We need a fusible plug switch for our overhead busway: a fused disconnect that a fitter puts on the duct to feed one machine. Three poles, 600 V AC, 30 A, 10 kA fault rating, for 20.6 x 127 mm UL 248 class K fuses. Dry indoor use. We'd build about 4,000 a year at a middle price. We're a sheet-metal switchgear shop with hand assembly. There's money for small tools, but not for a large press tool.

It has to fit our duct. The rails are 178 mm across outside, with lips 9 mm wide and 20 mm deep. Between them is an opening 128 mm across. The bus tabs in it are 3 mm thick, 22 mm apart across the duct and staggered 48 mm along it. There's also a 12.5 x 4 mm slot for locating the plug. The duct drawing gives the positions. With the cover shut, keep it within 420 mm along the duct, handle included. The case can be 255 mm wide and 200 mm deep; the handle may swing outside that. The fitter is on a ladder, so I want it under 6.5 kg with fuses. A 200 N knock along the duct mustn't shift it.

People will work it from the floor with a hookstick, at 100 N or less. However slowly they pull, the contacts must move at their own speed and open at least 16 mm a pole. Earth has to make at least 3 mm before any phase. When it's on, the cover must stay shut and the plug must go neither on nor off the duct, even with a 200 N tug. With the cover open, the handle must be blocked. Cover and handle take 6 mm padlocks. The cover opens at least 100 degrees. Load cable is 12 to 6 AWG through half-inch to inch-and-a-half conduit, and the field terminals need 25 mm through air and 51 mm over surfaces between phases.

**Design reasoning**

## What the duct, the ladder and the hookstick ask

- **Current:** 30 A continuous. I allow 3.5 A/mm² at the weakest section.
- **Faults:** the fuses clear short circuits. The switch breaks load current only.
- **Hand:** a slow pull must still give a fast break, so the handle cannot drive the blades directly.
- **Duct:** 200 N along it, and 200 N outward with the switch on. For the clamp I take 1 kN of screw pull, about 1.2 N m on an M6.

Places below count from the handle end (x), the middle (y) and the outside of the back wall (z).

## Main choices

| Choice | Taken | Alternative | Why it loses |
|---|---|---|---|
| Fuses and switch | Fuses across the case, on a deck above the switch | Fuses in line after the switch | 48 mm of mechanism + 148 of switch + 127 of fuse + the same 124 of cable space = 447 mm, before the handle |
| Blade drive | Spring toggle with lost motion | Handle fixed to the crossbar | The blades move only as fast as the hand |
| Case | Folded U with two welded ends | One drawn tub, 163 mm deep | Needs the large press tool we can't have |

The case is 320 x 218 x 163 mm in 1.5 mm steel. The mechanism stands at the handle end, and the far end is left for cable.

## Getting on and staying on

Two hangers hook one rail, and a guide stands outside the other. Their faces are 181 mm apart, which leaves 3 mm of play on the rails. A key 12 x 3 mm enters the slot and holds the plug lengthwise within 0.25 mm each way. At 200 N, loaded where its parallel sides end, it sees 200 x 18 / 72 = 50 MPa.

The clamp screw lifts a hook behind the rail and pulls the rail against the end of a 5 mm bracket. The clamp force therefore closes through hook, rail and bracket. A cam slot swings the hook 7 mm aside, off the rail, when the screw is slack.

The earth contacts' tips stand 6 mm ahead of the jaws' tips. Beryllium copper jaws carry the current, and stainless springs behind them supply the grip, an estimated 35 N a side.

## A snap that the hand can't slow

The handle turns 100 degrees. Closing, it takes up 28 degrees of slack, then winds the crank 58 degrees to dead centre, reached at 86. The blades have not yet moved. Past centre the spring throws crank, fork and crossbar through 40 degrees of blade travel. If drag holds them at first, the handle can push the crank up to 14 degrees past centre.

The spring is 3.2 mm wire, 20 mm outside, with nine active coils at about 24 N/mm. Wire of 3 mm would give 18 N/mm, and open the blades with only 3 N m against 2.3 of drag; this gives 4, at the price of a harder blow on the stops. The spring is 81 mm long free and 61 mm at dead centre, so it reaches about 485 N. The hardest point comes earlier: 375 N on a 20 mm lever is 7.5 N m, or 54 N at the eye 140 mm out. With friction I expect about 67 N.

Each pole breaks once, by 18 mm, through four steel arc plates. Gas leaves low in the rear wall of the switch, away from fuses, cover and duct.

## One plate for three interlocks

The handle's drive plate does all the locking:

- A gate slot holds the cover latch's pin unless the switch is off.
- With the cover open, a spring pulls the latch over and its pin blocks the plate.
- A cam slot swings a hook 10 degrees, which puts its toe behind the duct's edge. If the plug is off the duct, the toe is meant to strike it before the jaws do, and so keep the plug off.

If a blade welds, the crank pin stops on the fork after 60 degrees. With 27 degrees of slack the handle has then moved 87 of its 100, so it stops 13 short of OFF with the cover still locked.

## Current path and insulation

Straps are 2 mm thick and at least 14 mm wide. The weakest section is the jaw's floor beside its rivet: 15 A through 7.8 x 0.8 mm is 2.4 A/mm². The blades sit on one steel spine, with 3 mm of moulding between, 2.2 at the spine's corners.

Load lugs are 14 mm wide at 48 mm pitch, which leaves 34 mm between them. Barriers run past both ends of the fuse deck to lengthen the surface path.

## Materials and processes at 4,000 a year

| Pieces | Material | Process | What it asks of the shape |
|---|---|---|---|
| Body, hinge wall | DC01 steel, painted | Turret punch, brake, spot weld | Larger knockout rings scored to 0.3 mm, as our turret can't shear one form inside another |
| Handle wall, cover, guide, key | DC01 steel, painted | Laser, brake | One bend radius per thickness, apart from the cover's curled knuckles |
| Clamp bracket and hook, handle, locator | S355 steel, painted | Laser, brake | Holes clear of bends |
| Frame, drive plate, crank, latch, duct hook | S355 steel, zinc | Laser; frame bent, levers drilled | One plate thickness in each |
| Jaws | Beryllium copper, silvered | Small progressive die | Strip of constant width |
| Switch contacts, fuse clips | Phosphor bronze, silvered | Small progressive die | The same |
| Earth contacts | Phosphor bronze, tinned | Small progressive die | The same |
| Blades | Copper, silvered | Blanking die | Rounded corners |
| Straps, terminals | Copper, tinned | Line straps laser and brake; load pieces blanked | Bend radius of one thickness |
| Switch back, base, crossbar, cheeks | BMC | Compression moulding | Draft, no undercuts |
| Shaft, bush, crank pin | Steel | Turning | Chamfers; squares milled on the shaft |
| Spine | S355 steel, zinc | Sawn square bar | No machining |
| Lugs | 6061 aluminium, tinned | Sawn extrusion, drilled, tapped | Constant profile |
| Cover liner | Vulcanised fibre | Steel-rule die | Flat |

Bought: fuses, screws, nuts, washers, circlips, plain rivets, hinge and latch pins, and weld studs.

## Order of assembly

1. Weld body, ends, guide, key, brackets, bush and hinge leaves. Coat, with earth points masked.
2. Press in the clinch nuts. Rivet on earth contacts, hangers, saddle with locator, duct hook, latch and frame.
3. Fit shaft with drive plate, then handle and crank. Swing in the rod with its spring caged by a pin, clip it on and pull the pin.
4. Fit the clamp.
5. Load the switch back with line contacts, arc chutes and crossbar, and slide it in under the crank pin. Screw down the base.
6. Add load straps, clips, lugs and fuses. Hang the cover last, then connect its earth lead.

## Check against the brief

| Target | Verdict |
|---|---|
| 420 mm along the duct | Met: 370 |
| Case 255 wide, 200 deep | Met: 228 over the earth screw, 179 from its back to the latch's top |
| Under 6.5 kg | **Missed: 8.4 kg** |
| 30 A | Met on section: 2.4 A/mm² at worst; temperature to be tested |
| 600 V, 10 kA | To be tested |
| Fuses 20.6 x 127 | Met: clips grip by 0.3 mm a side |
| Rails, tabs and slot | Sized to them; fit to be tested on a dummy duct |
| 200 N along the duct | Key met, 50 MPa against a yield of about 140; its welds to be tested |
| 100 N at the stick | About 67 expected; to be tested |
| Contacts' own speed | To be tested with a slow pull; opening has the thinner margin, an estimated 4 N m against 2.3 of drag |
| 16 mm gap | Met: 18 |
| Earth first by 3 mm | 6 mm at the tips; to be tested on the duct |
| Interlocks, 200 N tug | Duct hook's arm at about 70 MPa, against a yield of 355; locking to be tested. With the cover open, a fitter can still free the handle by holding the latch midway: **missed**. A second sprung catch, out of fingers' reach and freed only by the shut cover, must block the drive plate; its pivot, its spring and the push it takes from the cover have to be worked out, and room found for it at the handle wall |
| 6 mm padlocks | Met: holes of 7 and 9 mm |
| Cover opens 100 degrees | Met: about 187 before its lip meets the wall |
| 12 to 6 AWG, conduit sizes | Cable met: 45 mm from lugs to wall, where 6 AWG needs 38. Conduit partly met: knockouts for half, 1 and 1½ inch, but ¾ and 1¼ need reducing washers. Open until you agree to those, or rings for both sizes are added |
| 25 mm air, 51 mm surface | Air met, 34; surface about 57, to be measured |
| Middle price | Not costed |

The weak spots; all stay open but the handle, whose swing you allow:

- **Mass:** the case and cover are about 4 kg of sheet. Going to 1.2 mm would save only about 0.8 kg, so case and cover must be of 2 mm aluminium: 8.4 - 4 + 4 x 2.7/7.85 x 2/1.5 = 6.2 kg. Steel parts now welded to them must then be riveted, the walls tested under spring and clamp, and a sample weighed, as the rivets and the second catch have to fit in the 0.3 kg left. The rivets' places, and every fit that the thicker walls shift, have to be worked out.
- **Handle:** switched on, it stands about 83 mm outside the case's side.
- **Swinging in:** the key leads the jaws by 14 mm only while the case is parallel to the duct. Its side comes in last from the hangers, so the tilt at which key, earth and jaws each enter has to be worked out, and the order tried, before release.
- **Service:** line parts under the switch base stay live while the plug is on the duct. The base must carry a warning to take the plug off first; the model has none yet. No override opens the cover with the switch on.
- **Cable:** the lugs take 2 AWG, but the case has bending room only up to 6 AWG, so a label at the lugs must say so.

The model that follows doesn't have the second catch or the aluminium case yet. Both must be in before you release the switch: the first guards against arcs and shock, and the second is meant to bring the load on the ladder within your limit.

design.py (build123d, millimetres) builds the pieces and their assembly, and ends with product, the parts list, where each made piece names the folder of its shop programs. Its other words: bodies: what moves as one, the first standing still; joins: how the copies of a body hold; joints: a tree, each at 0 in the pose drawn; lifted: off the floor for this move; flexible: thin and springy; stops: copies that meet at the end of a range; loops: pins that close a linkage; couples: gears, screws, belts and cables; followers: pushed along until they touch; springs: their two ends; order: each copy with the way it comes from, and how far; show: about six seconds of the product at work; stands: false if it is held, hung or bolted down; mounted: what a wall, door or bench holds; along: threaded on before the wire is fixed; pushed: stays until it is moved on; bends: pressed aside as the other moves; part_of: the larger machine; yearly: how many are made in a year; spec: the ratings, loads, sizes and flows of such a product; turn: leaves its place by turning; tools: tool points with their payload; harnesses: wires and cables with their ends, holds and runs, cut to length. Part 1 of 2:

FILE: design.py
from math import acos, atan2, copysign, cos, degrees, radians, sin, tan

from build123d import *


# Places count from the handle end (x), the middle (y) and the outside of the back wall (z).
SHEET, MEDIUM, HEAVY, THICK, LEAF, LEAF_BEND = 1.5, 2, 3, 5, 0.8, 2.4
LENGTH, WIDTH, DEPTH, STAND = 320, 218, 163, 58
WALL_FLANGE, LIP, LIP_SIDE, LIP_END = 16, 15, 4, 6
KNOCKOUT, KNOCKOUT_Z, RINGS = 22.2, 100, [(35, 103), (50, 107.5)]  # 1/2, 1 and 1 1/2 inch conduit: d, height
KNOCKOUT_X, KNOCKOUT_STEP, SCORE, EARTH_AT = 276, 1, 1.2, (108, 54.5)
HINGE_Y, HINGE_Z, HINGE_OUT, HINGE_LENGTH, HINGE_PIN, HINGE_PLAY = 70, 146, 5.5, 45, 4, 0.3
HINGE_X, LEAF_WELDS = LENGTH + HINGE_OUT, [(side * HINGE_Y + u, 157) for side in (-1, 1) for u in (-14, 14)]
COVER_END = HINGE_X + HINGE_PIN / 2 + SHEET
COVER_RIVETS, LINER = [(34.5, -89), (115, 78)], 1
BOND_X, BOND_Y, BOND_Z, STUD_FLANGE, RING_TAG = 300, 60, 148, 1, 1  # the cover's earth lead
M5, M5_HOLE, M6, M6_DRILL, M6_HOLE, M8, M8_DRILL, CLINCH_HOLE = 5, 5.5, 6, 5, 6.6, 8, 6.8, 6.4
RIVET, RIVET_HOLE, SMALL_RIVET, SMALL_HOLE, RIVET_PAIR = 4, 4.2, 2.5, 2.6, (-3.2, 3.2)
TAPPING, TAPPING_HOLE, TAPPING_PILOT, LOCK_WASHER, WASHER, CASE_WASHER, SHAFT_WASHER = 4.2, 4.8, 3.8, 1.2, 1.6, 1, 2

# Busway faces to UL 857, of the maker's own pattern: rails 178 across, their lips 9 wide, from 6 to 26 behind the box; between them
# an opening 128 across with tabs 3 thick in it, and a slot 12.5 x 4 for the key
CLAMP_X, CLAMP_Y, CLAMP_Z, CLAMP_WIDTH, CLAMP_DROP, CLAMP_GAP = -19, -90, 83, 28, 11, 0.3
CLAMP_LOOSE, CLAMP_TIGHT, CLAMP_DWELL, CLAMP_SWING, TONGUE, RAIL_FRONT, RAIL_BACK = -14, 3, -2, 7, (-43, -35), -6, -26
CLAMP_NOSE, CLAMP_PIN, CLAMP_PIN_Z = 6, 8, 14
GUIDE_Y, SADDLE_Y, SADDLE_X, LOCATOR_X = -83, -101, (78, 172), 154.5
SADDLE_RIVETS, LOCATOR_RIVET, LOCATOR_FOOT = [(145, -89), (161, -89)], (86, -37), (125, -84)
HANGER_X, HANGER_Y, HANGER_WIDTH, HANGER_HOLES = (68, 222), 101, 28, [(-7, -17), (7, -17)]
EARTH_X, EARTH_Y, EARTH_HOLES = 68, 66, [(-7, -10), (7, -10)]
KEY_AT, KEY_WIDTH, KEY_LENGTH = (32, -60), 12, 46
TAB_Y, JAW_LENGTH, JAW_WIDTH, JAW_SHIFT, JAW_SPRING = (22, -22, 0), 39.5, 12, -14, 1.2

# Switch
POLE_PITCH, FIRST_POLE, CHAMBER, DRAFT = 48, 74, 44, 0.75
POLES = [FIRST_POLE + i * POLE_PITCH for i in range(3)]
PARTITIONS = [x + POLE_PITCH / 2 for x in POLES[:2]]
CASE_X, CASE_WIDTH, CASE_FRONT, CASE_REAR, CASE_WALL = POLES[1], 148, -44, 100, 4
CASE_SCREWS = [(CASE_X + side * 80, y) for side in (-1, 1) for y in (-28, 92)]
FLOOR_Z, DECK_Z, DECK, PAD_Z, BARRIER_Z, EAR, LAP = 7.5, 109, 3, 114, 153, 13.5, 4
SHROUD, SHROUD_SHIFT, SHROUD_Z, STRAP, BASE_FRONT, SPIGOT = (31, 34), -9, -10, 14, -66, 2
LINE_R, CONTACT_REACH, BLADE_R, BLADE_WIPE, SECTOR_R = 42, 20, 49, 6, 29
SPINE, JOURNAL, BEARING, HUB_R = 10, 20, 20.5, 16
BEARING_PAD, EAR_BRACE, BARRIER_Y = 10, 34, (BASE_FRONT - 8, CASE_REAR + 5)
FUSE_D, FUSE_LENGTH, FUSE_Y, FUSE_RISE, FERRULE, CLIP_GRIP = 20.6, 127, 31, 19, 13, 0.3  # UL 248 class H, K or R
CLIP_Y = [FUSE_Y + side * (FUSE_LENGTH - FERRULE) / 2 for side in (1, -1)]
LINK_SCREW_Y, TERMINAL_SCREW_Y, LUG_Y, LUG_BODY, LUG_BORE_Z, LUG_BORE = 76, -11, -42, 13.5, 7.5, 8
LOAD_LUG, EARTH_LUG, LUG_SCREW = (20, STRAP, 21), (27, 18, 15), 16
CHUTE_GAP, CHEEK, CHUTE_Z, PLATE_Y, PLATE_TAB, VENT, VENT_Z = 20, 3, (14, 46), (65, 70, 75, 80), (26, 34), 20, 24

# Mechanism
AXIS, THROW, BLADE_THROW = Vector(56, 72), 100, 40
# The handle winds the crank over its dead centre; the spring then throws crank and blades ahead of the hand, within the lost motion
DEAD_CENTRE, CRANK_OFF, CRANK_ON, OVER_CENTRE, LOST_MOTION = 162, 220, 120, 14, 55
HANDLE_X, HANDLE_ARM, HANDLE_WIDTH, HANDLE_OFF, PADLOCK_R, PADLOCK_X, PADLOCK = -33, 140, 48, 135, 64, -16.5, 7
SHAFT, SHAFT_FLATS, BUSH, BUSH_FLANGE, BUSH_SPIGOT, END_PLAY, WAVE_WASHER = 18, 13, 26, 48, 22, 0.3, 1.5
LEVER_X, DRIVE_X, CRANK_X, CRANK_THICK, FORK_X = 1.8, 5.5, 10, 10, 33
DRIVE_R, CRANK_R, FOLLOWER, FOLLOWER_LENGTH, PIVOT, PLAY = 47, 28, 6, 7.5, 6, 0.2
PIN, PIN_RUNNING, PIN_PRESSED, CLIP_GROOVE, CLIP_WIDTH, CIRCLIP = 12, 11.9, 12.05, 11.5, 1.1, 1  # DIN 471
SEAT, ROD_SHOULDER, TOGGLE_OD, TOGGLE_WIRE, TOGGLE_FREE, FRAME_RIVETS = 104, 15, 20, 3.2, 81, (54, 86)
ROD_LENGTH, FLAG_R, FLAG_OFF, FORK_STOP = 108, 78, 110, Vector(13, -6.4)
LATCH_PIVOT, LATCH_SLOT, LATCH_FREE, LATCH_OVER, GATE_R, GATE_AT = Vector(46, 126), (14, 46), 10, 8, 32, 46
LATCH_EYE, LATCH_SPRING, LATCH_OD, LATCH_WIRE = Vector(-9, 24), 38, 8, 1
NECK_PIN, NECK, NECK_WIDTH, NECK_AT = 4, 2.8, 1.4, 7.9
PIVOT_RIVET = {"shank": (PIVOT, HEAVY + 2 * END_PLAY), "head": (10, 2), "tail": RIVET, "closing": (6.5, 1.6)}
CLAMP_RIVET = {"shank": (CLAMP_PIN, THICK + 2 * CLAMP_GAP), "head": (15, 2), "tail": 6, "closing": (9, 2.4), "grip": THICK + SHEET}
SPRING_POST = {"shank": (4, 9), "head": (7, 1.2), "tail": 3, "closing": (4.5, 1.2)}
HOOK_PIVOT, HOOK_AT, HOOK_SWING, HOOK_GAP, HOOK_NOTCH = Vector(22, 30), 280, 10, (8, 31), 10

LOW = (Align.CENTER, Align.CENTER, Align.MIN)
HIGH = (Align.CENTER, Align.CENTER, Align.MAX)
X, Y, Z = Vector(1, 0, 0), Vector(0, 1, 0), Vector(0, 0, 1)


def polar(r, angle):
    return Vector(r * cos(radians(angle)), r * sin(radians(angle)))


def bearing(v):
    return degrees(atan2(v.Y, v.X))


CRANK, LAG = polar(CRANK_R, CRANK_OFF), DEAD_CENTRE - OVER_CENTRE + THROW - CRANK_OFF
ROD_X, SEAT_WAY = CRANK_X + CRANK_THICK + END_PLAY, polar(1, DEAD_CENTRE)
ROD_WAY = (SEAT_WAY * (SEAT + HEAVY / 2) - CRANK).normalized()
TOGGLE_FITTED = (SEAT - CRANK.dot(SEAT_WAY) - TOGGLE_OD / 2 * ROD_WAY.cross(SEAT_WAY).length) / ROD_WAY.dot(SEAT_WAY) - ROD_SHOULDER
RISER_Y, LINE_Z, LOAD_Y = AXIS.X - CONTACT_REACH, AXIS.Y - LINE_R, AXIS.X + STRAP / 2
CLAMP_TILT = round(degrees(atan2(CLAMP_SWING, CLAMP_Z - TONGUE[0])), 1)
LATCH_PIN = AXIS + polar(GATE_R, GATE_AT) - LATCH_PIVOT
HOOK_PIN = AXIS + polar(GATE_R, HOOK_AT) - HOOK_PIVOT


# Features that many pieces share
def plate(points, t, plane=Plane.XY):
    """A flat of thickness t; a third number rounds that corner."""
    with BuildPart() as flat:
        with BuildSketch(plane) as outline:
            Polygon(*[p[:2] for p in points], align=None)
            for x, y, r in (p for p in points if len(p) == 3):
                fillet(outline.vertices().sort_by_distance((x, y))[0], r)
        extrude(amount=t, dir=plane.z_dir)
    return flat.part


def oblong(x0, x1, y0, y1, r=0):
    return [(*p, r) if r else p for p in ((x0, y0), (x1, y0), (x1, y1), (x0, y1))]


def flange(corner, out, up, width, t, shape):
    """A square bend of inside radius t and its leg; shape is a height, or an outline from the outside corner."""
    along, half = up.cross(out), width / 2
    outline = shape if isinstance(shape, list) else [(half, shape, t), (-half, shape, t)]
    with BuildPart() as bent:
        with BuildSketch(Plane(Vector(corner) + (up - out) * 2 * t, out, along)):
            Circle(2 * t)
            Circle(t, mode=Mode.SUBTRACT)
            Rectangle(2 * t, 2 * t, align=Align.MIN, mode=Mode.INTERSECT)
        extrude(amount=half, both=True)
        add(plate([(-half, 2 * t), (half, 2 * t), *outline], t, Plane(corner, along, out).offset(-t)))
    return bent.part


def strip(points, t, width, radius):
    """A strip bent along a middle line of (y, z) points, with inside radii."""
    radii = radius if isinstance(radius, list) else [radius] * (len(points) - 2)
    with BuildPart() as bent:
        with BuildLine(Plane.YZ) as middle:
            FilletPolyline(*points, radius=[r + t / 2 for r in radii])
        start, second = (Vector(0, *p) for p in points[:2])
        with BuildSketch(Plane(start, X, second - start)):
            Rectangle(width, t)
        sweep(path=middle.line)
    return bent.part


def both_sides(half):
    return [(-y, z) for y, z in reversed(half)] + half


def holes(points, d, depth, plane=Plane.XY):
    with BuildPart() as cores:
        with Locations(plane), Locations(*points):
            Cylinder(d / 2, depth, align=LOW)
    return cores.part


def turned(profile):
    with BuildPart() as round_part:
        with BuildSketch(Plane.XZ):
            Polygon(*profile, align=None)
        revolve(axis=Axis.Z)
    return round_part.part


def drafted(xs, width, y0, y1, root, tip, r=1, draft=DRAFT):
    """Moulded blocks or pockets, one at each x, that narrow from root to tip."""
    with BuildPart() as blocks:
        with BuildSketch(Plane.XY.offset(root)), Locations(*[(x, (y0 + y1) / 2) for x in xs]):
            RectangleRounded(width, y1 - y0, r) if r else Rectangle(width, y1 - y0)
        extrude(amount=tip - root, taper=draft)
    return blocks.part


def posts(points, d, root, tip):
    """Moulded bosses or holes that narrow from root to tip."""
    height = abs(tip - root)
    with BuildPart() as cones:
        with Locations(*[Plane((*p, root), X, Z * (tip - root)) for p in points]):
            Cone(d / 2, d / 2 - height * tan(radians(DRAFT)), height, align=LOW)
    return cones.part


def cut(tool):
    add(tool, mode=Mode.SUBTRACT)


def knockout(wall, rings):
    """A part-sheared slug, and rings that tear out round it; all stay shut until they are used."""
    cut(holes([(0, KNOCKOUT_Z)], KNOCKOUT, KNOCKOUT_STEP, wall))
    add(holes([(0, KNOCKOUT_Z)], KNOCKOUT, KNOCKOUT_STEP, wall.offset(SHEET)))
    half = SCORE * tan(radians(30))
    for d, z in rings:  # scored, as the turret can't shear one form inside another
        cut(wall.location * Pos(Y=z) * turned([(d / 2 - half, 0), (d / 2 + half, 0), (d / 2, SCORE)]))


# Enclosure
def make_body():
    flat = WIDTH / 2 - 2 * SHEET
    with BuildPart() as body:
        add(plate(oblong(0, LENGTH, -flat, flat), SHEET))
        for side in (-1, 1):
            add(flange((LENGTH / 2, side * WIDTH / 2, 0), Y * side, Z, LENGTH, SHEET, [(LENGTH / 2, DEPTH), (-LENGTH / 2, DEPTH)]))
            knockout(Plane((KNOCKOUT_X, side * WIDTH / 2, 0), X * side, Y * -side), RINGS if side < 0 else [])
        with BuildSketch():  # jaw windows and the duct hook's notch
            with Locations(*[(x + SHROUD_SHIFT, y + 2.5) for x, y in zip(POLES, TAB_Y)]):  # the switch slides home under the crank pin
                Rectangle(SHROUD[0] + 2, SHROUD[1] + 7)
            Polygon(*oblong(0, HOOK_NOTCH, *HOOK_GAP), align=None)
        extrude(amount=SHEET, mode=Mode.SUBTRACT)
        cut(holes(CASE_SCREWS, CLINCH_HOLE, SHEET))
        cut(holes([*SADDLE_RIVETS, LOCATOR_FOOT, *HANGER_RIVETS, *EARTH_RIVETS], RIVET_HOLE, SHEET))
        cut(holes([EARTH_AT], M5_HOLE, WIDTH, Plane.XZ.offset(-WIDTH / 2)))  # for the earth lug; the far one is riveted shut
    return body.part


def end_wall(feet):
    """A wall on x = 0 whose flanges are spot welded inside the body."""
    half, low = WIDTH / 2 - SHEET, 3 * SHEET
    flat, height = half - 2 * SHEET, DEPTH - low
    square = lambda w: [(w / 2, WALL_FLANGE), (-w / 2, WALL_FLANGE)]
    with BuildPart() as wall:
        add(plate(oblong(-flat, flat, low, DEPTH), SHEET, Plane.YZ))
        for side in (-1, 1):
            add(flange((0, side * half, low + height / 2), Y * side, X, height, SHEET, square(height)))
        ends = [-flat, *feet, flat]
        for y0, y1 in zip(ends[::2], ends[1::2]):
            add(flange((0, (y0 + y1) / 2, SHEET), -Z, X, y1 - y0, SHEET, square(y1 - y0)))
    return wall.part


def make_handle_wall():
    with BuildPart() as wall:
        add(end_wall(HOOK_GAP))
        cut(holes([AXIS], BUSH_SPIGOT + PLAY, SHEET, Plane.YZ))
        cut(holes(PIVOTS + [AXIS + SEAT_WAY * r for r in FRAME_RIVETS], RIVET_HOLE, SHEET, Plane.YZ))
        cut(holes([(CLAMP_Y, CLAMP_PIN_Z)], CLAMP_RIVET["tail"] + PLAY, SHEET, Plane.YZ))
        cut(holes([POST_AT], SPRING_POST["tail"] + 0.1, SHEET, Plane.YZ))
    return wall.part


def make_hinge_wall():
    with BuildPart() as wall:
        add(end_wall(()))
        knockout(Plane.YZ, RINGS)
        cut(holes(LEAF_WELDS, M5_HOLE, SHEET, Plane.YZ))  # the leaves are plug welded through these
    return wall.part


def make_cover():
    half, middle, bend = WIDTH / 2 + LIP_SIDE, (COVER_END - LIP_END) / 2, 2 * SHEET
    reach = (COVER_END + LIP_END) / 2
    eye = knuckle(HINGE_PIN, HINGE_LENGTH / 3, DEPTH + SHEET - LIP - HINGE_Z)  # crimped shut on the solid pin

    def lip(outer, short):  # runs on past its bend to close the corner
        edge = [(outer - bend, bend + 1), (outer - short, bend + 1), (outer - short, LIP)]
        return edge + [(-u, v) for u, v in reversed(edge)]

    with BuildPart() as cover:
        add(plate(oblong(bend - LIP_END, COVER_END - bend, bend - half, half - bend), SHEET))
        for side in (-1, 1):
            add(flange((middle, side * half, SHEET), Y * side, -Z, 2 * (reach - bend), SHEET, lip(reach, 0.3)))
            add(flange((middle + side * reach, 0, SHEET), X * side, -Z, 2 * (half - bend), SHEET, lip(half, SHEET + 0.3)))
        with Locations(*[Pos(HINGE_X, side * HINGE_Y + end * HINGE_LENGTH / 3, HINGE_Z - DEPTH) * ACROSS for side in (-1, 1) for end in (-1, 1)]):
            add(eye)
        cut(plate(oblong(0, 6, *LATCH_SLOT, 0.8), SHEET))
        cut(holes(COVER_RIVETS, RIVET_HOLE, SHEET))
    return cover.part


def make_cover_liner():  # insulates the cover above the fuses
    with BuildPart() as liner:
        add(plate(oblong(24, 190, -100, 102, 6), LINER))
        cut(holes(COVER_RIVETS, RIVET_HOLE, LINER))
    return liner.part


def knuckle(bore, length, tab):
    """Curled about the x axis from a tab that rises on its -y side."""
    with BuildPart() as curl:
        add(plate(oblong(-length / 2, length / 2, 0, tab), SHEET, Plane.XZ.offset(bore / 2)))
        with BuildSketch(), Locations((0, -(bore + SHEET) / 2)):
            Rectangle(length, SHEET)
        revolve(axis=Axis.X, revolution_arc=285)
    return curl.part


def make_box_leaf():
    """Holds the pin so far off the wall that the cover's lip swings through behind it."""
    bore, neck = HINGE_PIN + HINGE_PLAY, HINGE_LENGTH / 3 - 0.8
    foot = [(neck / 2, 4), (HINGE_LENGTH / 2, 4), (HINGE_LENGTH / 2, 14.5)]
    with BuildPart() as leaf:
        add(knuckle(bore, neck, HINGE_OUT - 2 * SHEET))
        add(flange((0, -bore / 2, HINGE_OUT), Z, -Y, neck, SHEET, foot + [(-u, v) for u, v in reversed(foot)]))
    return leaf.part


# What holds the plug on the duct
def clamp_ear(x, z, reach, d):
    half = CLAMP_WIDTH / 2
    with BuildPart() as ear:
        add(flange((x, 0, z), Z, -X, CLAMP_WIDTH, THICK, [(half, reach, half - 1), (-half, reach, half - 1)]))
        cut(holes([(CLAMP_X, 0)], d, THICK, Plane.XY.offset(z - THICK)))
    return ear.part


def make_clamp_bracket():  # the hook draws the rail against its lower end
    half, guide, face = CLAMP_WIDTH / 2, 26, Plane.YZ.offset(-THICK)
    with BuildPart() as bracket:
        add(plate(oblong(-half, half, RAIL_FRONT, CLAMP_Z - 2 * THICK), THICK, face))
        add(clamp_ear(0, CLAMP_Z, 32, M6_HOLE + 0.4))  # the screw rocks in it
        add(flange((0, half + 2 * THICK, 2 + guide / 2), Y, -X, guide, THICK, 23))
        cut(holes([(0, CLAMP_PIN_Z)], CLAMP_RIVET["tail"] + PLAY, THICK, face))
    return bracket.part


def make_clamp_hook():
    """Slides under the head of the clamp rivet; slackened, its cam slot swings the nose clear of the rail."""
    half, x, top = CLAMP_WIDTH / 2, -THICK - CLAMP_GAP, CLAMP_Z - CLAMP_DROP
    face, throat, bite = Plane.YZ.offset(x - THICK), GUIDE_Y - CLAMP_Y, RAIL_BACK - CLAMP_TIGHT / 2
    nose = [(-half, -STAND, 2), (-6, -STAND, 3), (throat + CLAMP_NOSE, -42, 3), (throat + CLAMP_NOSE, bite, 0.5), (throat, bite, 1.5),
            (throat, 2, 3), (half, 12, 3)]
    outer, low, high = SADDLE_Y + MEDIUM - CLAMP_Y - 1, TONGUE[0] - 1, TONGUE[1] + 1
    inner, end, play = outer + HEAVY + 2, high - CLAMP_LOOSE, 0.5
    window = [(outer, low - CLAMP_TIGHT), (inner, low - CLAMP_TIGHT), (inner, low - CLAMP_DWELL), (inner + CLAMP_SWING, end - high + low),
              (inner + CLAMP_SWING, end), (outer + CLAMP_SWING, end), (outer, high - CLAMP_DWELL)]
    tight, dwell = Vector(0, CLAMP_PIN_Z - CLAMP_TIGHT + play), Vector(0, CLAMP_PIN_Z - CLAMP_DWELL)
    loose = Vector((CLAMP_Z - CLAMP_PIN_Z) * tan(radians(CLAMP_TILT)) + 0.4, CLAMP_PIN_Z - CLAMP_LOOSE - play)
    with BuildPart() as hook:
        add(plate([*nose, (half, top - 2 * THICK), (-half, top - 2 * THICK)], THICK, face))
        add(clamp_ear(x, top, 24, M6))
        cut(plate([(*p, 1) for p in window], THICK, face))  # clears the locator's tongue
        with BuildSketch(face):
            for stop in (tight, loose):
                SlotCenterPoint((dwell + stop) / 2, stop, CLAMP_PIN + 2 * play)
        extrude(amount=THICK, mode=Mode.SUBTRACT)
    return hook.part


def make_rail_guide():
    x0, x1, bend = 13, 113, 2 * MEDIUM
    low, web = bend - STAND, GUIDE_Y - MEDIUM
    with BuildPart() as guide:
        add(plate([(x0, low), (75, low), (84, low + 12, 3), (95, low + 12, 3), (95, low), (x1, low), (x1, -bend), (x0, -bend)],
                  MEDIUM, Plane.XZ.offset(-GUIDE_Y)))
        add(flange(((x0 + x1) / 2, web, 0), Z, Y, x1 - x0, MEDIUM, 18))
        add(flange((44, GUIDE_Y, -STAND), -Z, -Y, 62, MEDIUM, [(31, 11), (17, 26, 3), (-31, 26, 9)]))
        add(flange((104, GUIDE_Y, -STAND), -Z, -Y, 18, MEDIUM, [(9, 25, 5), (-23, 25, 2), (-9, 11)]))
    return guide.part


def make_saddle():
    (x0, x1), bend, drop = SADDLE_X, 2 * MEDIUM, 29
    side, half, ear = Plane.XZ.offset(-SADDLE_Y - MEDIUM), (drop - bend) / 2, LOCATOR_RIVET[1] - 7
    with BuildPart() as saddle:
        add(plate([(x0, ear, 6), (x0 + 16, ear, 6), (x0 + 16, -drop, 2), (x1 - bend, -drop), (x1 - bend, -bend), (x0, -bend, 2)], MEDIUM, side))
        add(flange((x1 - bend - 15, SADDLE_Y, 0), Z, Y, 30, MEDIUM, 20))
        add(flange((x1, SADDLE_Y, -bend - half), X, Y, 2 * half, MEDIUM, [(half, 11, 1), (-4, 18, 2), (-half, 18, 2)]))  # leads the rail home
        cut(holes(SADDLE_RIVETS, RIVET_HOLE, MEDIUM, Plane.XY.offset(-MEDIUM)))
        cut(holes([LOCATOR_RIVET], RIVET_HOLE, MEDIUM, side))
    return saddle.part


def make_locator():
    """Its tongue stands right through the clamp hook, and backs the nose on the rail."""
    y, end, (low, high) = SADDLE_Y + MEDIUM + HEAVY, LOCATOR_X - 2 * HEAVY, TONGUE
    side = Plane.XZ.offset(-y)
    bar = [(-14, high, 1), (-14, low, 1), (-2, low), (-2, -48, 1.5), (20, -48, 5), (38, -35, 5), (76, -35, 3), (88, -50, 3), (end, -50),
           (end, -21, 2), (135, -21, 2), (135, -2 * HEAVY), (115, -2 * HEAVY), (115, -21, 2), (36, -21, 5), (17, high, 5)]
    blade = [(9.5, 7), (17.5, 11, 1.5), (17.5, 16, 1.5), (-38.5, 16, 2), (-38.5, 7.5, 2), (-9.5, 7.5)]
    with BuildPart() as locator:
        add(plate(bar, HEAVY, side))
        add(flange((LOCATOR_X, y, -40.5), X, -Y, 19, HEAVY, [(-u, *rest) for u, *rest in reversed(blade)]))
        add(flange((LOCATOR_FOOT[0], y - HEAVY, 0), Z, Y, 20, HEAVY, 24))
        cut(holes([LOCATOR_FOOT], RIVET_HOLE, HEAVY, Plane.XY.offset(-HEAVY)))
        cut(holes([LOCATOR_RIVET], RIVET_HOLE, HEAVY, side))
    return locator.part


def make_hanger():
    m = HEAVY / 2
    with BuildPart() as hanger:
        add(strip([(-26, -m), (-m, -m), (-m, RAIL_BACK - m), (-15, RAIL_BACK - m), (-23, RAIL_BACK - 5)], HEAVY, HANGER_WIDTH, HEAVY))
        cut(holes(HANGER_HOLES, RIVET_HOLE, HEAVY, Plane.XY.offset(-HEAVY)))
    return hanger.part


def make_duct_key():  # its taper finds the duct's slot before the jaws touch, and holds the plug lengthwise
    half = KEY_WIDTH / 2
    side = [(KEY_WIDTH, 12, 2), (half, 16, 2), (half, KEY_LENGTH - 12, 3), (2, KEY_LENGTH, 1.5)]
    with BuildPart() as key:
        add(plate([(-KEY_WIDTH, 2 * HEAVY), (KEY_WIDTH, 2 * HEAVY), (KEY_WIDTH, 24, 3), (-KEY_WIDTH, 24, 3)], HEAVY, Plane.XY.offset(-HEAVY)))
        add(flange((0, 0, 0), -Y, -Z, 2 * KEY_WIDTH, HEAVY, side + [(-u, *rest) for u, *rest in reversed(side)]))
    return key.part


def make_earth_contact():  # leads the jaws by 6
    m, tip = LEAF / 2, FLOOR_Z - JAW_LENGTH - 6
    with BuildPart() as contact:
        add(strip([(-18, -m), (-m, -m), (-m, tip + 6), (-6, tip)], LEAF, 30, LEAF_BEND))
        cut(holes(EARTH_HOLES, RIVET_HOLE, LEAF, Plane.XY.offset(-LEAF)))
    return contact.part


# Mouldings
def bearings():
    """The end walls carry the crossbar; the partitions only clear it."""
    with BuildPart() as bore:
        add(holes([AXIS], BEARING, CASE_WIDTH + 2, Plane.YZ.offset(CASE_X - CASE_WIDTH / 2 - 1)))
        add(holes([AXIS], JOURNAL + 1.6, 2 * POLE_PITCH, Plane.YZ.offset(FIRST_POLE)))
    return bore.part


def bearing_pad(root):
    """Thickens the end wall at the fork, where stop and bearing take the crossbar's blow."""
    return drafted([FIRST_POLE + (BEARING_PAD - POLE_PITCH) / 2], BEARING_PAD, RISER_Y + 1, CASE_REAR - CASE_WALL / 2, root, AXIS.Y)


def vents():
    """Behind the arc plates, low in the rear wall: away from the cover, the fuses and the duct."""
    return drafted(POLES, VENT, CASE_REAR - CASE_WALL - 3, CASE_REAR + 3, SHEET, VENT_Z, 0, 4)


def make_switch_back():
    front, rear, under = CASE_FRONT + CASE_WALL, CASE_REAR - CASE_WALL, FLOOR_Z - DECK
    stop, guides = AXIS + FORK_STOP, [x + side * (CHUTE_GAP / 2 + CHEEK + 1.7) for x in POLES for side in (-1, 1)]
    with BuildPart() as back:
        add(drafted([CASE_X], CASE_WIDTH, CASE_FRONT, CASE_REAR, SHEET, AXIS.Y, 4))
        add(posts(CASE_SCREWS, 15, SHEET, AXIS.Y))
        add(posts(CASE_SCREWS, 11, AXIS.Y, AXIS.Y + SPIGOT))  # spigots set the base
        add(drafted([FORK_X + 8], 20, stop.X, CASE_SCREWS[1][1], SHEET, stop.Y, 1.5))  # stops the fork both ways, backed by the screw's boss
        add(drafted([CASE_X - CASE_WIDTH / 2], 6, rear - 10, rear, SHEET, AXIS.Y, 2))  # ties that boss to the wall
        cut(drafted([FORK_X + 11], 8, stop.X + 6, stop.X + 14, stop.Y, FLOOR_Z, 3.5))  # cores the stop out
        cut(drafted(POLES, CHAMBER, front, rear, AXIS.Y, FLOOR_Z, 2.5))
        add(bearing_pad(FLOOR_Z))
        add(drafted([x - 1 for x in PARTITIONS], 1.7, front, rear, AXIS.Y, AXIS.Y + LAP, 0))  # lips lap the joint between the poles
        add(drafted(POLES, CHAMBER, RISER_Y + 0.1, RISER_Y + 5, FLOOR_Z, CHUTE_Z[1], 0))  # cross walls hold the line contacts
        cut(drafted(POLES, STRAP + 1.8, RISER_Y - 1, RISER_Y + 6, CHUTE_Z[1], LINE_Z - STRAP / 2 - 0.4, 0))
        for y in (RISER_Y + 3, rear - 7):  # the chutes slide in between these ribs
            add(drafted(guides, 3, y, y + 8, FLOOR_Z, LINE_Z, 0))
        cut(vents())
        cut(drafted([CASE_X], CASE_WIDTH - 8, front - 0.5, rear - 6, SHEET, under, 2))
        for x, y in zip(POLES, TAB_Y):  # shrouds carry the jaws through the back wall
            add(drafted([x + SHROUD_SHIFT], SHROUD[0], y - SHROUD[1] / 2, y + SHROUD[1] / 2, under, SHROUD_Z, 3))
            cut(drafted([x + JAW_SHIFT], JAW_WIDTH + 1, y - 14, y + 14, FLOOR_Z, SHROUD_Z, 0.5))
            for side in (-1, 1):
                cut(drafted([x], 7, y + side * 9.5 - 4.5, y + side * 9.5 + 4.5, SHROUD_Z, under))
            cut(posts([(x, y)], TAPPING_PILOT, FLOOR_Z, FLOOR_Z - 13.5))
        for x, y in CASE_SCREWS:  # open to the side, so that the mould needs no long pins
            cut(drafted([x + copysign(8, x - CASE_X)], 23.6, y - 3.8, y + 3.8, AXIS.Y + SPIGOT, FLOOR_Z, 3.5))
        cut(posts(CASE_SCREWS, M5_HOLE + 0.1, SHEET, FLOOR_Z))
        cut(bearings())
    return back.part


def make_switch_base():
    front, rear, under = CASE_FRONT + CASE_WALL, CASE_REAR - CASE_WALL, DECK_Z - DECK
    screws = [(x, y) for x in POLES for y in (LINK_SCREW_Y, TERMINAL_SCREW_Y)]
    shield, riser = [FIRST_POLE - POLE_PITCH / 2], RISER_Y - MEDIUM
    with BuildPart() as base:
        add(drafted([CASE_X], CASE_WIDTH, BASE_FRONT, CASE_REAR, AXIS.Y, DECK_Z, 4))
        add(drafted(PARTITIONS, 4.2, *BARRIER_Y, AXIS.Y, BARRIER_Z, 1.5))  # phase barriers, past both ends of the deck for 51 of creepage
        add(drafted(PARTITIONS, 10, CASE_REAR + 2, BARRIER_Y[1], AXIS.Y, PAD_Z + 10))  # with a cross rib where the box's wall is near
        for x, y in CASE_SCREWS:
            add(drafted([x], 15, y - 7.5, y + 7.5, AXIS.Y, AXIS.Y + EAR, 3))
        for x, y in CASE_SCREWS[:2]:  # braces the ears at the fork, whose closing blow lifts the base
            add(drafted([x + 3.5], 11, y - 9.5, y + 9.5, AXIS.Y, AXIS.Y + EAR_BRACE))
            cut(drafted([x - 2], 15.6, y - 5.8, y + 5.8, AXIS.Y + EAR_BRACE, AXIS.Y + EAR, 5.5))
        cut(drafted(POLES, CHAMBER, front, rear + 0.5, AXIS.Y, under, 2.5))
        cut(drafted(POLES, CHAMBER, BASE_FRONT + 3, front - 3, AXIS.Y, under, 2.5))
        add(bearing_pad(under))
        # Cross walls reach down behind the line straps, and shut the arcs off from the jaws
        add(drafted(POLES, CHAMBER + 2, riser - 4, riser + 0.6, under, AXIS.Y + LAP + 0.3, 0))
        add(drafted(POLES, CHAMBER - 2.4, riser - 3.5, riser + 0.1, AXIS.Y + LAP + 0.3, CHUTE_Z[1] - 8, 0))
        cut(drafted([x - 1.3 for x in PARTITIONS], 3, front - 0.5, rear + 1, AXIS.Y, AXIS.Y + LAP + 0.3, 0))
        add(drafted(shield, 3.2, BASE_FRONT + 4, rear, DECK_Z, BARRIER_Z))  # barrier toward the mechanism
        for angle in (FLAG_OFF, FLAG_OFF - BLADE_THROW):  # the flag is read against these notches
            y = AXIS.X + polar(FLAG_R, angle).X
            cut(drafted(shield, 5, y - 2, y + 2, BARRIER_Z, BARRIER_Z - 3, 0))
        for side in (-1, 1):  # fuse stops
            y = FUSE_Y + side * (FUSE_LENGTH / 2 + 2.5)
            add(drafted([x + s * 13 for x in POLES for s in (-1, 1)], 11, y - 1.7, y + 1.7, DECK_Z, PAD_Z + FUSE_RISE + 5))
        add(drafted(POLES, STRAP + 8, LOAD_Y - 10, CLIP_Y[0] + 8, DECK_Z, PAD_Z))
        add(drafted(POLES, STRAP + 4, LUG_Y - 11, TERMINAL_SCREW_Y + 6, DECK_Z, PAD_Z))
        add(drafted([x + s * (STRAP / 2 + 2.8) for x in POLES for s in (-1, 1)], 5, LUG_Y - 21, LUG_Y - 9, DECK_Z, STRAP_Z + 5))  # keep the lugs from turning
        add(posts(screws, 10, under, PAD_Z - 15))
        cut(posts(screws, TAPPING_PILOT, PAD_Z, PAD_Z - 13))
        cut(posts([(x, LUG_Y) for x in POLES], 11.8, PAD_Z, PAD_Z - 5.5))  # screw heads key the terminals
        for y in CLIP_Y:  # room for the rivets
            cut(drafted(POLES, 5.2, y - 6, y + 6, PAD_Z, PAD_Z - 2.5, 2))
        cut(drafted(POLES, STRAP + 1.7, LOAD_Y - 7.4, LOAD_Y + 7.4, PAD_Z, under, 0.5))  # sets the load contact; its strap shuts it
        cut(posts(CASE_SCREWS, 11.4, AXIS.Y, AXIS.Y + SPIGOT + 0.3))
        cut(posts(CASE_SCREWS, 6.2, AXIS.Y, AXIS.Y + EAR))
        cut(bearings())
    return base.part


SPINE_END = CASE_X + CASE_WIDTH / 2 + 7


def make_spine():  # carries the torque from the fork to each blade; its bare ends set it in the mould
    return plate(oblong(-SPINE / 2, SPINE / 2, -SPINE / 2, SPINE / 2), SPINE_END - FORK_X, Plane.XY.offset(FORK_X))


def make_crossbar():
    """Moulded over the spine and the three blades; its axis is z."""
    r, half, wall = JOURNAL / 2, CASE_WIDTH / 2 + 1, (POLE_PITCH - CHAMBER) / 2
    collars = [(x - 5, x + 5, HUB_R) for x in POLES]
    for x, gap in zip(PARTITIONS, (wall + 0.2, wall + 0.7)):  # these baffle the partitions; the first pair takes the end play
        collars += [(x - gap - 3, x - gap, 14), (x + gap, x + gap + 3, 14)]
    profile = [p for a, b, rim in sorted(collars) for p in ((r, a), (rim, a + 0.4), (rim, b - 0.4), (r, b))]
    with BuildPart() as bar:
        add(turned([(0, CASE_X - half - 0.2), (r, CASE_X - half), *profile, (r, CASE_X + half), (0, CASE_X + half + 0.2)]))
        cut(crossbar_inserts())
    return bar.part


def crossbar_inserts():
    blade = make_blade()
    return [make_spine(), *[Pos(Z=x - HEAVY / 2) * blade for x in POLES]]


def make_chute_cheek():  # stands on the floor; the deck holds its leg down
    front, rear, shoulder, top = RISER_Y + 5.3, CASE_REAR - CASE_WALL - 1.2, CHUTE_Z[1] + 4, DECK_Z - DECK - 0.4
    with BuildPart() as cheek:
        add(plate([(front, FLOOR_Z, 1), (rear, FLOOR_Z, 1), (rear, top, 1), (rear - 8, top, 1), (rear - 14, shoulder, 5), (front, shoulder, 3)], CHEEK))
        for y in PLATE_Y:
            cut(plate(oblong(y - SHEET - 0.15, y + 0.15, PLATE_TAB[0] - 0.15, PLATE_TAB[1] + 0.15), CHEEK))
    return cheek.part


# Current path
def make_arc_plate():  # shut in between two cheeks; the blade's toe draws the arc through its notch
    half, (low, top), (a, b) = CHUTE_GAP / 2, CHUTE_Z, PLATE_TAB
    side = [(3, AXIS.Y - BLADE_R - 3, 2.5), (3, top - 8, 2), (5, top, 1), (half, top, 1), (half, b), (half + CHEEK, b, 0.8), (half + CHEEK, a, 0.8),
            (half, a), (half, low, 1)]
    with BuildPart() as splitter:
        add(plate(side + [(-x, *rest) for x, *rest in reversed(side)], SHEET))
    return splitter.part


def spring_fork(half, width, radius, t=LEAF, rivets=RIVET_PAIR, hole=SMALL_HOLE):
    """A U of spring strip on z = 0 with rivet holes in its floor."""
    with BuildPart() as fork:
        add(strip(both_sides(half), t, width, radius))
        cut(holes([(x, 0) for x in rivets], hole, t))
    return fork.part


def make_phase_jaw():  # the tab spreads each leg by 1.2; the shroud keeps it from turning
    return spring_fork([(7, LEAF / 2), (7, 20), (0.1, 33), (6.5, JAW_LENGTH)], JAW_WIDTH, LEAF_BEND, LEAF, [0], RIVET_HOLE)


def make_jaw_spring():  # preloaded on the jaw's legs: 35 N on each side of the tab
    return spring_fork([(12.4, JAW_SPRING / 2), (12.4, 20), (3.1, 32.6)], JAW_WIDTH, 4 * JAW_SPRING, JAW_SPRING, [0], RIVET_HOLE)


def make_switch_contact():
    return spring_fork([(7, LEAF / 2), (7, 8), (1.25, CONTACT_REACH), (4.3, CONTACT_REACH + 4.5)], STRAP, LEAF_BEND)


def make_fuse_clip():
    r, below, above = FUSE_D / 2 - CLIP_GRIP, 12, 20  # the cradle wraps from below the fuse's middle to above it
    wrap, middle = radians(above + below) / 2, r + LEAF / 2
    knee = Vector(0, FUSE_RISE) + polar(middle / cos(wrap), (above - below) / 2)
    throat = knee + polar(middle * tan(wrap) + 2.5, 90 + above)
    tip = throat + polar(5.5, 62)
    foot = knee.X - (knee.Y - LEAF / 2) * tan(radians(below))
    return spring_fork([(foot, LEAF / 2), *[(p.X, p.Y) for p in (knee, throat, tip)]], STRAP, [LEAF_BEND, r, LEAF_BEND] * 2)


def line_strap(tab):
    """Screwed down beside the jaw; the wide head that carries the contact is trapped between the cross walls."""
    half, bend, ear, neck, top = STRAP / 2, RISER_Y - 2 * MEDIUM, JAW_SHIFT - 6.5, LINE_Z - 11 - FLOOR_Z, CHUTE_Z[1] - FLOOR_Z
    foot = [(ear, tab - half), (half, tab - half), (half, bend), (-half, bend), (-half, tab + half), (ear, tab + half)]
    head = [(half, neck), (STRAP, neck, 2), (STRAP, top, 2), (-STRAP, top, 2), (-STRAP, neck, 2), (-half, neck)]
    with BuildPart() as strap:
        add(plate(foot, MEDIUM, Plane.XY.offset(FLOOR_Z)))
        add(flange((0, RISER_Y, FLOOR_Z), Y, Z, STRAP, MEDIUM, head))
        cut(holes([(0, LINE_Z + v) for v in RIVET_PAIR], SMALL_HOLE, MEDIUM, Plane.XZ.offset(-RISER_Y)))
        cut(holes([(JAW_SHIFT, tab)], RIVET_HOLE, LINE_Z))
        cut(holes([(0, tab)], TAPPING_HOLE, LINE_Z))
    return strap.part


def make_line_strap_a():
    return line_strap(TAB_Y[0])


def make_line_strap_b():
    return line_strap(TAB_Y[1])


def make_line_strap_c():
    return line_strap(TAB_Y[2])


def make_blade():
    """As it stands closed. The toe breaks at the line contact, tip last, and opens 18; the sector never leaves the load contact."""
    eye, bore = HUB_R - 2.5, SPINE / 2 + 3
    with BuildPart() as blade:
        with BuildSketch():
            Circle(SECTOR_R)
            Polygon(*oblong(-1, SECTOR_R, 7, 2 * SECTOR_R), align=None, mode=Mode.INTERSECT)
            fillet(vertices(), 1.5)
        extrude(amount=HEAVY)
        add(plate([(-1, eye), (-eye, eye, 10), (-eye, -eye, 10), (-1, -eye, 1.5), (-1, STRAP + 1 - BLADE_R, 5), (-BLADE_WIPE, -BLADE_R, 1.5),
                   (BLADE_WIPE, -BLADE_R, 3), (eye, -35, 10), (eye, eye)], HEAVY))
        cut(plate(oblong(-bore, bore, -bore, bore, 5), HEAVY))  # the moulding insulates it from the spine, and keys it
    return blade.part


def make_load_strap():
    with BuildPart() as strap:
        add(plate(oblong(-STRAP / 2 - 2, STRAP / 2 + 2, LOAD_Y - 9, CLIP_Y[0] + 7.6, 4), MEDIUM))
        cut(holes([(0, y + v) for y in (LOAD_Y, CLIP_Y[0]) for v in RIVET_PAIR], SMALL_HOLE, MEDIUM))
        cut(holes([(0, LINK_SCREW_Y)], TAPPING_HOLE, MEDIUM))
    return strap.part


def make_load_terminal():
    with BuildPart() as terminal:
        add(plate(oblong(-STRAP / 2, STRAP / 2, LUG_Y - 7, TERMINAL_SCREW_Y + 6, 2), MEDIUM))
        cut(holes([(0, LUG_Y)], M5_HOLE, MEDIUM))
        cut(holes([(0, CLIP_Y[1] + v) for v in RIVET_PAIR], SMALL_HOLE, MEDIUM))
        cut(holes([(0, TERMINAL_SCREW_Y)], TAPPING_HOLE, MEDIUM))
    return terminal.part


def lug_blank(length, width, top):  # UL 486 lugs for 12 to 2 AWG; the screw is narrower than the bore, and runs to 0.8 off its floor
    with BuildPart() as blank:
        add(plate([(-length, 0, 1), (6, 0, 0.5), (6, HEAVY, 0.5), (-7, HEAVY, 1), (-7, top, 1), (-length, top, 1)], width, Plane.YZ.offset(-width / 2)))
        cut(holes([(0, 0)], M5_HOLE, HEAVY))
    return blank.part


def make_load_lug():
    length, width, top = LOAD_LUG
    with BuildPart() as lug:
        add(lug_blank(length, width, top))
        cut(holes([(0, LUG_BORE_Z)], LUG_BORE, length, Plane.XZ))
        cut(holes([(0, -LUG_BODY)], M6, top, Plane.XY.offset(LUG_BORE_Z)))
    return lug.part


def make_earth_lug():  # on the side wall, its screw faces the cover
    length, width, top = EARTH_LUG
    with BuildPart() as lug:
        add(lug_blank(length, width, top))
        cut(holes([(-LUG_BODY, LUG_BORE_Z)], LUG_BORE, width, Plane.YZ.offset(-width / 2)))
        cut(holes([(0, LUG_BORE_Z)], M6, length, Plane.XZ.offset(LUG_BODY)))
    return lug.part


def make_fuse():
    with BuildPart() as fuse:
        Cylinder(FUSE_D / 2 - 0.6, FUSE_LENGTH)
        with Locations(*[(0, 0, y - FUSE_Y) for y in CLIP_Y]):
            Cylinder(FUSE_D / 2, FERRULE)
    return fuse.part


# Mechanism
def shaft_hole():
    with BuildPart() as hole:
        with BuildSketch():
            RectangleRounded(SHAFT_FLATS + PLAY, SHAFT_FLATS + PLAY, 0.6)
        extrude(amount=HEAVY)
    return hole.part


def make_handle():
    half, tip, ear = HANDLE_WIDTH / 2, HANDLE_ARM + 17, 20
    with BuildPart() as handle:
        add(plate([(-16, -16, 12), (50, -half, 20), (tip, -half, 16), (tip, half, 16), (50, half, 20), (-16, 16, 12)], HEAVY))
        add(flange((PADLOCK_R, -half - 2 * HEAVY, 0), -Y, Z, ear, HEAVY, [(ear / 2, 25, 6), (-ear / 2, 25, 6)]))
        cut(holes([(PADLOCK_R, PADLOCK_X - HANDLE_X)], PADLOCK + 2, HANDLE_WIDTH, Plane.XZ))
        with BuildSketch(), Locations((HANDLE_ARM, 0)):
            SlotOverall(26, 20, rotation=90)  # hookstick eye
        extrude(amount=HEAVY, mode=Mode.SUBTRACT)
        cut(shaft_hole())
    return handle.part


def make_lock_bracket():  # a padlock ties the handle's ear to it in OFF
    y, half = HANDLE_WIDTH / 2 + 2, 10
    with BuildPart() as bracket:
        add(plate([(-half, y - 22, 2), (half, y - 22, 2), (half, y - 2 * HEAVY), (-half, y - 2 * HEAVY)], HEAVY, Plane.XY.offset(-HEAVY)))
        add(flange((0, y, 0), Y, -Z, 2 * half, HEAVY, [(half, 25, 6), (-half, 25, 6)]))
        cut(holes([(0, PADLOCK_X)], PADLOCK + 2, y, Plane.XZ.offset(-y)))
    return bracket.part


def make_handle_bush():  # greased, like the pivots and blades; the flange, welded at its rim, spreads the spring's moment into the wall
    bore, outer, inner = SHAFT / 2, HANDLE_X + HEAVY + WAVE_WASHER, DRIVE_X
    with BuildPart() as bush:
        add(turned([(bore, outer), (BUSH / 2 - 0.5, outer), (BUSH / 2, outer + 0.5), (BUSH / 2, -HEAVY),
                    (BUSH_FLANGE / 2, -HEAVY), (BUSH_FLANGE / 2, 0), (BUSH_SPIGOT / 2, 0),
                    (BUSH_SPIGOT / 2, inner - 0.5), (BUSH_SPIGOT / 2 - 0.5, inner), (bore, inner)]))
    return bush.part


SHAFT_D, SHAFT_THREAD, SHAFT_DRILL = SHAFT - 0.1, 12, 16
SHAFT_CLIPS, ROD_CLIP = (DRIVE_X + HEAVY, ROD_X), ROD_X + HEAVY + END_PLAY
SHAFT_ENDS, SHAFT_SHOULDERS = (HANDLE_X + PLAY, ROD_X + 3), (HANDLE_X + HEAVY, DRIVE_X - PLAY)
SPINDLE_X = SHAFT_CLIPS[0] + CIRCLIP - CLIP_WIDTH
SPINDLE = [(PIN_RUNNING - 1, SHAFT_ENDS[1]), (PIN_RUNNING, SHAFT_ENDS[1] - 0.5), (PIN_RUNNING, SPINDLE_X), (SHAFT_D - 1, SPINDLE_X), (SHAFT_D, SPINDLE_X - 0.5)]


def groove(clip):
    return Pos(Z=clip + CIRCLIP - CLIP_WIDTH) * ring(CLIP_GROOVE, SHAFT, CLIP_WIDTH)


def make_handle_shaft():
    """A square each for handle and drive plate, and a spindle on which the crank turns freely."""
    outer, inner = SHAFT_ENDS
    profile = [(0, inner), *SPINDLE, (SHAFT_D, outer + 0.5), (SHAFT_D - 1, outer), (0, outer)]
    with BuildPart() as shaft:
        add(turned([(d / 2, x) for d, x in profile]))
        for shoulder, end in zip(SHAFT_SHOULDERS, SHAFT_ENDS):
            with BuildSketch(Plane.XY.offset(shoulder)):
                Rectangle(2 * SHAFT, 2 * SHAFT)
                Rectangle(SHAFT_FLATS, SHAFT_FLATS, mode=Mode.SUBTRACT)
            extrude(amount=end - shoulder, mode=Mode.SUBTRACT)
        cut([groove(x) for x in SHAFT_CLIPS])
        cut(holes([(0, 0)], M8, SHAFT_THREAD, Plane.XY.offset(outer)))
        cut(holes([(0, 0)], M8_DRILL, SHAFT_DRILL, Plane.XY.offset(outer)))
    return shaft.part


def crank_slot(start, sweep):
    """The crank pin meets its ends, and runs clear of its sides."""
    clear = 0.6
    short = degrees(clear / CRANK_R) - 0.1
    with BuildPart() as slot:
        with BuildSketch():
            with BuildLine(mode=Mode.PRIVATE):
                track = CenterArc((0, 0), CRANK_R, start + short, sweep - 2 * short)
            SlotArc(track, PIN + 2 * clear)
        extrude(amount=HEAVY)
    return slot.part


def make_drive_plate():
    """Its gate lets the handle turn only while the shut cover (or a fitter) holds the latch midway, and then locks the latch.
    Its cam slot swings the duct hook. A welded blade stops it 13 degrees short of OFF, with the cover still locked."""
    gate = lambda angle: LATCH_PIVOT - AXIS + LATCH_PIN.rotate(Axis.Z, angle)
    hooked, ramp, slot = HOOK_PIVOT - AXIS + HOOK_PIN.rotate(Axis.Z, -HOOK_SWING), 32, FOLLOWER + 0.6
    with BuildPart() as drive:
        with BuildSketch():
            Circle(DRIVE_R)
            with BuildLine(mode=Mode.PRIVATE):
                tracks = [(CenterArc((0, 0), GATE_R, GATE_AT + 3, THROW - 5.5), FOLLOWER + 3),
                          (ThreePointArc(gate(0.8 - LATCH_OVER), gate(0), gate(LATCH_FREE - 0.8)), FOLLOWER + 1.5),
                          (Line(polar(GATE_R, HOOK_AT), hooked.rotate(Axis.Z, ramp)), slot),
                          (CenterArc((0, 0), hooked.length, bearing(hooked) + ramp, THROW - ramp + 1), slot)]
            for track, width in tracks:
                if track.geom_type == GeomType.LINE:
                    SlotCenterPoint(track @ 0.5, track @ 1, width, mode=Mode.SUBTRACT)
                else:
                    SlotArc(track, width, mode=Mode.SUBTRACT)
        extrude(amount=HEAVY)
        cut(crank_slot(CRANK_OFF + LAG - LOST_MOTION, LOST_MOTION))
        cut(Rot(Z=HANDLE_OFF) * shaft_hole())
    return drive.part


def make_crank():
    with BuildPart() as crank:
        with BuildSketch():
            SlotCenterPoint((CRANK_R / 2, 0), (CRANK_R, 0), 2 * PIN)
        extrude(amount=CRANK_THICK)
        cut(holes([(0, 0), (CRANK_R, 0)], PIN, CRANK_THICK))
    return crank.part


CRANK_COLLAR, COLLAR_X, CRANK_ENDS = 15, DRIVE_X + HEAVY + END_PLAY, (SHEET + 0.6, FORK_X + THICK + 1)
PIN_STEM = [(PIN_RUNNING - 1, CRANK_ENDS[1]), (PIN_RUNNING, CRANK_ENDS[1] - 0.5), (PIN_RUNNING, CRANK_X + CRANK_THICK),
            (PIN_PRESSED, CRANK_X + CRANK_THICK - 0.5), (PIN_PRESSED, CRANK_X), (CRANK_COLLAR, CRANK_X)]
PIN_TAIL = [(PIN_RUNNING - 1, CRANK_ENDS[0]), (PIN_RUNNING, CRANK_ENDS[0] + 0.5), (PIN_RUNNING, COLLAR_X), (CRANK_COLLAR, COLLAR_X)]


def make_crank_pin():  # its collar is shut in between crank and drive plate
    with BuildPart() as pin:
        add(turned([(0, CRANK_ENDS[0]), *[(d / 2, x) for d, x in PIN_TAIL + PIN_STEM[::-1]], (0, CRANK_ENDS[1])]))
        cut(groove(ROD_CLIP))
    return pin.part


def make_mechanism_frame():
    half, start, sweep = 15, 180 + CRANK_ON - DEAD_CENTRE, CRANK_OFF - CRANK_ON
    with BuildPart() as frame:
        with BuildSketch():
            with BuildLine(mode=Mode.PRIVATE):
                track = CenterArc((0, 0), CRANK_R, start, sweep)
            SlotArc(track, 25)
            Circle(18)
            Polygon(*oblong(HEAVY - SEAT, -CRANK_R, -half, half), align=None)
        extrude(amount=HEAVY)
        add(flange((-SEAT - HEAVY, 0, 0), -X, Z, 2 * half, HEAVY, 31))  # spring seat
        cut(plate(oblong(-7, 7, ROD_X - SHEET - 1, ROD_X - SHEET + HEAVY + 0.6), HEAVY, Plane.YZ.offset(-SEAT - HEAVY)))
        cut(crank_slot(start, sweep))
        cut(holes([(0, 0)], BUSH_SPIGOT + PLAY, HEAVY))
        cut(holes([(-r, 0) for r in FRAME_RIVETS], RIVET_HOLE, HEAVY))
    return frame.part


def make_spring_rod():
    side = [(-14, 10.5, 9), (ROD_SHOULDER, 10.5, 1), (ROD_SHOULDER, 6.2), (ROD_LENGTH, 6.2, 3)]
    with BuildPart() as rod:
        add(plate([(x, -y, *r) for x, y, *r in side] + side[::-1], HEAVY))
        cut(holes([(0, 0)], PIN + 1, HEAVY))  # wide, so that it can be swung onto the crank pin
        cut(holes([(ROD_SHOULDER + TOGGLE_FITTED - 3, 0)], HEAVY, HEAVY))  # a pin here cages the spring until the rod is clipped on
    return rod.part


def make_fork():
    """Opening, the crank pin strikes it 18 degrees past centre, with 4 N m against 2.3 of contact drag.
    Its heel and tail meet the stop."""
    def ray(angle, *points):
        return [(*tuple(Vector(p).rotate(Axis.Z, angle))[:2], 1.5) for p in points]

    face, root, tip, back = PIN / 2, CRANK_R - 8, CRANK_R + 4, PIN / 2 + 9
    tail = ray(BLADE_THROW, (12, -5.5), (25, -5.5), (25, 7), (12, 9))
    flag = ray(FLAG_OFF, (20, -5), (FLAG_R, -2), (FLAG_R, 2), (26, 5))
    mouth = ray(CRANK_ON + BLADE_THROW, (tip, -back), (tip, -face), (root, -face)) + ray(CRANK_OFF, (root, face), (tip, face), (tip, back))
    with BuildPart() as fork:
        add(plate([*tail, *flag, *mouth, (tail[0][0], -25, 1.5)], THICK))
        with BuildSketch():
            Rectangle(SPINE + PLAY, SPINE + PLAY, rotation=BLADE_THROW)
        extrude(amount=THICK, mode=Mode.SUBTRACT)
    return fork.part


def make_cover_latch():
    top, pin = DEPTH + SHEET + 0.4 - LATCH_PIVOT.Y, LATCH_PIN
    with BuildPart() as latch:
        add(plate([(-8, 0), (0, 0), (0, top), (4, top, 0.5), (4, top + 2.5, 1), (-10, top + 14, 3), (-19, top + 14, 4), (-19, 18, 8)], HEAVY))
        with BuildSketch():
            Circle(9)
            SlotCenterPoint(pin / 2, pin, 14)
        extrude(amount=HEAVY)
        cut(holes([(0, 0)], PIVOT + PLAY, HEAVY))
        cut(holes([pin], FOLLOWER, HEAVY))
        cut(holes([(-11, top + 6)], PADLOCK, HEAVY))
        cut(holes([LATCH_EYE], NECK_PIN, HEAVY))
    return latch.part


def make_duct_hook():
    """Switched on, it stands behind the edge of the duct's slot; off the duct, it then strikes before the jaws do."""
    tip, pin = FLOOR_Z - JAW_LENGTH - 8 - HOOK_PIVOT.Y, HOOK_PIN
    with BuildPart() as hook:
        add(plate([(-6, 0), (-6, tip + 9, 1.5), (-14, tip + 9, 1.5), (-14, tip, 1.5), (6, tip, 4), (6, 0)], HEAVY))
        with BuildSketch():
            Circle(9)
            SlotCenterPoint(pin / 2, pin, 13)
        extrude(amount=HEAVY)
        cut(holes([(0, 0)], PIVOT + PLAY, HEAVY))
        cut(holes([pin], FOLLOWER, HEAVY))
    return hook.part


def make_follower_pin():  # plug welded flush in its lever
    return holes([(0, 0)], FOLLOWER, FOLLOWER_LENGTH)


def shoulder_rivet(shank, head, tail, closing, grip=SHEET):
    with BuildPart() as rivet:
        Cylinder(shank[0] / 2, shank[1], align=LOW)
        Cylinder(tail / 2, grip, align=HIGH)
        with Locations((0, 0, shank[1])):
            Cylinder(head[0] / 2, head[1], align=LOW)
        with Locations((0, 0, -grip)):
            Cylinder(closing[0] / 2, closing[1], align=HIGH)
    return rivet.part


def make_clamp_rivet():
    return shoulder_rivet(**CLAMP_RIVET)


def make_pivot_rivet():
    return shoulder_rivet(**PIVOT_RIVET)


def make_spring_post():
    return shoulder_rivet(**SPRING_POST)


def make_toggle_spring():
    return ring(TOGGLE_OD - 2 * TOGGLE_WIRE, TOGGLE_OD, TOGGLE_FITTED)

def make_latch_spring():
    coil = LATCH_OD - LATCH_WIRE
    with BuildPart() as spring:
        add(Pos(Z=coil - LATCH_WIRE / 2) * ring(coil - LATCH_WIRE, LATCH_OD, LATCH_SPRING - 2 * coil + LATCH_WIRE))
        with BuildSketch(Plane.XZ), Locations((0, LATCH_SPRING / 2)):  # the hooks
            SlotOverall(LATCH_SPRING, coil, rotation=90)
            SlotOverall(LATCH_SPRING - LATCH_WIRE, coil - LATCH_WIRE, rotation=90, mode=Mode.SUBTRACT)
        extrude(amount=LATCH_WIRE / 2, both=True)
    return spring.part


# Standard parts
def ring(bore, outer, height):
    return turned(oblong(bore / 2, outer / 2, 0, height))
